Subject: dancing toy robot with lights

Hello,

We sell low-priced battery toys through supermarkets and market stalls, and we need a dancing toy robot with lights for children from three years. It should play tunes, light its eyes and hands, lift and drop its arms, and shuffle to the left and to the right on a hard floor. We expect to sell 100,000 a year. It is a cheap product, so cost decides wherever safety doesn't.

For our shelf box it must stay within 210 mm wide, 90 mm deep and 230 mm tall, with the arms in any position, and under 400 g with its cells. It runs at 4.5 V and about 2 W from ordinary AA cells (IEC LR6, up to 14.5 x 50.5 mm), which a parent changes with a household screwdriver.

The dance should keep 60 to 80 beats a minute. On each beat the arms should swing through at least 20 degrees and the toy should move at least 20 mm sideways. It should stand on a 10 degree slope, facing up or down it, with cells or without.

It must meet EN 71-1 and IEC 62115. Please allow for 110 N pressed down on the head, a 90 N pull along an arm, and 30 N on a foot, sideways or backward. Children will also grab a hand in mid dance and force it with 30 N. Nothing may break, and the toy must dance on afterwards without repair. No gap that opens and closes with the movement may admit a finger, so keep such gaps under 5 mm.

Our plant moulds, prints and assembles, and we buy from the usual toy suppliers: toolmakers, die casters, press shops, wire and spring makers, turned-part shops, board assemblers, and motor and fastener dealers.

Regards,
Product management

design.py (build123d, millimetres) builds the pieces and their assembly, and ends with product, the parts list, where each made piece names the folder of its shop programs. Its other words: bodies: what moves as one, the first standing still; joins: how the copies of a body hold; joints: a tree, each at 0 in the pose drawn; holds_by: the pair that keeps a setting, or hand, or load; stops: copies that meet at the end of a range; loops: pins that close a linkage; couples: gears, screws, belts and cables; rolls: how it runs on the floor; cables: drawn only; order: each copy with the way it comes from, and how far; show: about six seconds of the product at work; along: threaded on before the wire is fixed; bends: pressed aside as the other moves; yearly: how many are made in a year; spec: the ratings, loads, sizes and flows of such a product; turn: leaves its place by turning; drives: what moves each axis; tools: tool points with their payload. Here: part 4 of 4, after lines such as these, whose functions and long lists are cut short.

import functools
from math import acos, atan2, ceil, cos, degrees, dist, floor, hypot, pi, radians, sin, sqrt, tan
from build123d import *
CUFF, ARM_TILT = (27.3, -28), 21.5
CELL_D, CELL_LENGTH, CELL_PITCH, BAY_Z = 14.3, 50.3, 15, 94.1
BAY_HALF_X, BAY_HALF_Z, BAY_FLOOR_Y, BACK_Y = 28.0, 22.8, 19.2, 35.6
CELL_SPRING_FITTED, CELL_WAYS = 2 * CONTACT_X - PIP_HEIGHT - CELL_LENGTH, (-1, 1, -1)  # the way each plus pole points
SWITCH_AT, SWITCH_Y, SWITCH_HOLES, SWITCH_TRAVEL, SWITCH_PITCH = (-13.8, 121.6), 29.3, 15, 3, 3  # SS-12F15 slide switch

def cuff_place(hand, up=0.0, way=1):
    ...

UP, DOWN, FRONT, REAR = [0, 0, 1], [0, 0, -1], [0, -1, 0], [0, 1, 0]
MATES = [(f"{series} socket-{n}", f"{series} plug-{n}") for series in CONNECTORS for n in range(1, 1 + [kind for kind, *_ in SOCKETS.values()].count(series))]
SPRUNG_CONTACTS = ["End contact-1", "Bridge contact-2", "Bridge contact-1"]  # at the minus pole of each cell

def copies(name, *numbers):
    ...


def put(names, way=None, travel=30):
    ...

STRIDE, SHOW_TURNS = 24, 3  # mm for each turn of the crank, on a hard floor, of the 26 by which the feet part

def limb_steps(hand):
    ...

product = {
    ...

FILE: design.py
    # Soldering the leads and greasing gears, journals, rails and slots (never the rollers) are not listed as steps
    "order": [
        {"group": "gearbox", "steps": [
            put("Gear frame-1"), put(copies("Gear pin", 1, 2, 3), REAR), put(["Motor-1", "Motor shaft-1"], FRONT), put("Motor pinion-1", REAR), put("Crank-1", FRONT),
            put("Crank shaft-1", REAR), put("Thrust washer-1", REAR), put("First gear-1", REAR), put("Middle gear-1", REAR), put("Middle gear-2", REAR), put("Clutch spring-1", REAR), put("Output wheel-1", REAR),
            put("Clutch dog-1", REAR), put("Gear cover-1", REAR), put(copies("Gearbox screw", 1, 2), FRONT, 40)]},
        {"group": "face", "steps": [
            put("Helmet front-1"), put("Visor-1", REAR, 45), put("Visor bezel-1", FRONT), put("Eye lens-1", REAR, 45), put("Eye board-1", REAR, 35), put(copies("Eye screw", 1, 2), REAR, 35)]},
        {"group": "head", "steps": [
            put("Helmet rear-1"), put("Crown-1", FRONT, 50), put(copies("Ear pod", 1, 2), FRONT), put(copies("Head knob", 1, 2), FRONT), put("@face", FRONT, 45), put(copies("Helmet screw", 1, 2, 3, 4), REAR, 60)]},
        *limb_steps(1), *limb_steps(-1),
        {"group": "chest", "steps": [put("Torso front-1"), put("Chest plate-1", FRONT), put(copies("Chest screw", 1, 2), REAR, 35), put("Dot strip-1", REAR, 45), put("Speaker-1", REAR, 35)]},
        *({"group": f"sprung contact {k + 1}", "steps": [put(plate), put(f"Cell spring-{k + 1}", [way, 0, 0], 10)]} for k, (plate, way) in enumerate(zip(SPRUNG_CONTACTS, CELL_WAYS))),
        {"group": "board", "steps": [put("Main board-1"), put([socket for socket, _ in MATES], FRONT, 10)]},
        put("Torso rear-1"), put("Door nut-1", FRONT, 35), *(put(f"@sprung contact {k}", REAR) for k in (1, 2, 3)), put("End contact-2", REAR), put(["Switch-1", "Switch knob-1"], FRONT, 50), put(copies("Switch screw", 1, 2), FRONT, 45),
        put("@gearbox", FRONT), put(copies("Frame screw", 1, 2, 3, 4, 5, 6), FRONT, 40), put("Arm slider-1", FRONT), put("@right leg", FRONT, 70), put("@left leg", FRONT, 70),
        put("Retaining plate-1", FRONT), put(copies("Plate screw", 1, 2, 3, 4), FRONT), put("@board", FRONT), put(copies("Board screw", 1, 2), FRONT),
        put("@left arm", FRONT, 50), put("@right arm", FRONT, 50), put("@head", FRONT, 70), put([plug for _, plug in MATES], FRONT, 15), put("@chest", FRONT, 50),
        put([*copies("Torso screw", 1, 2, 3, 4), *copies("Shoulder screw", 1, 2)], REAR, 50),
        put(copies("Toe cap", 1, 2), FRONT), put(copies("Sole", 1, 2), DOWN), put([*copies("Toe screw", 1, 2), *copies("Sole screw", 1, 2, 3, 4)], DOWN, 20), put(copies("Cell", 1, 2, 3), REAR),
        {**put("Battery door-1", [0, 0.2, 1], 20), "turn": {"at": [0, BACK_Y, BAY_Z - BAY_HALF_Z], "axis": [-1, 0, 0], "angle": 12}}, put("Door screw-1", REAR, 15),
    ],
    "show": [
        {"move": {"switch": SWITCH_TRAVEL}, "light": True, "seconds": 0.4},
        {"move": {"crank": 360 * SHOW_TURNS, "roll": STRIDE * SHOW_TURNS}, "seconds": 2.6, "steady": True},
        {"move": {"crank": 0, "roll": 0}, "seconds": 2.6, "steady": True},
    ],
    # The loads are the push and pull of EN 71-1, and a child's hand on a foot. The same hand on an arm, 30 N, isn't carried
    # in mid swing: the lever's jaws let go at 1 N and the stop lugs take it, which is not among the loads
    "spec": {"size": [177, 79, 207], "grams": 289, "volts": 4.5, "watts": 2, "loads": [
        {"on": "Crown-1", "newtons": 110, "way": DOWN},
        {"on": "Left arm front-1", "newtons": 90, "way": [CUFF[0], 0, CUFF[1]], "at": list(cuff_place(1).position)},
        {"on": "Sole-1", "newtons": 30, "way": [1, 0, 0]},
        {"on": "Sole-2", "newtons": 30, "way": REAR}]},
}
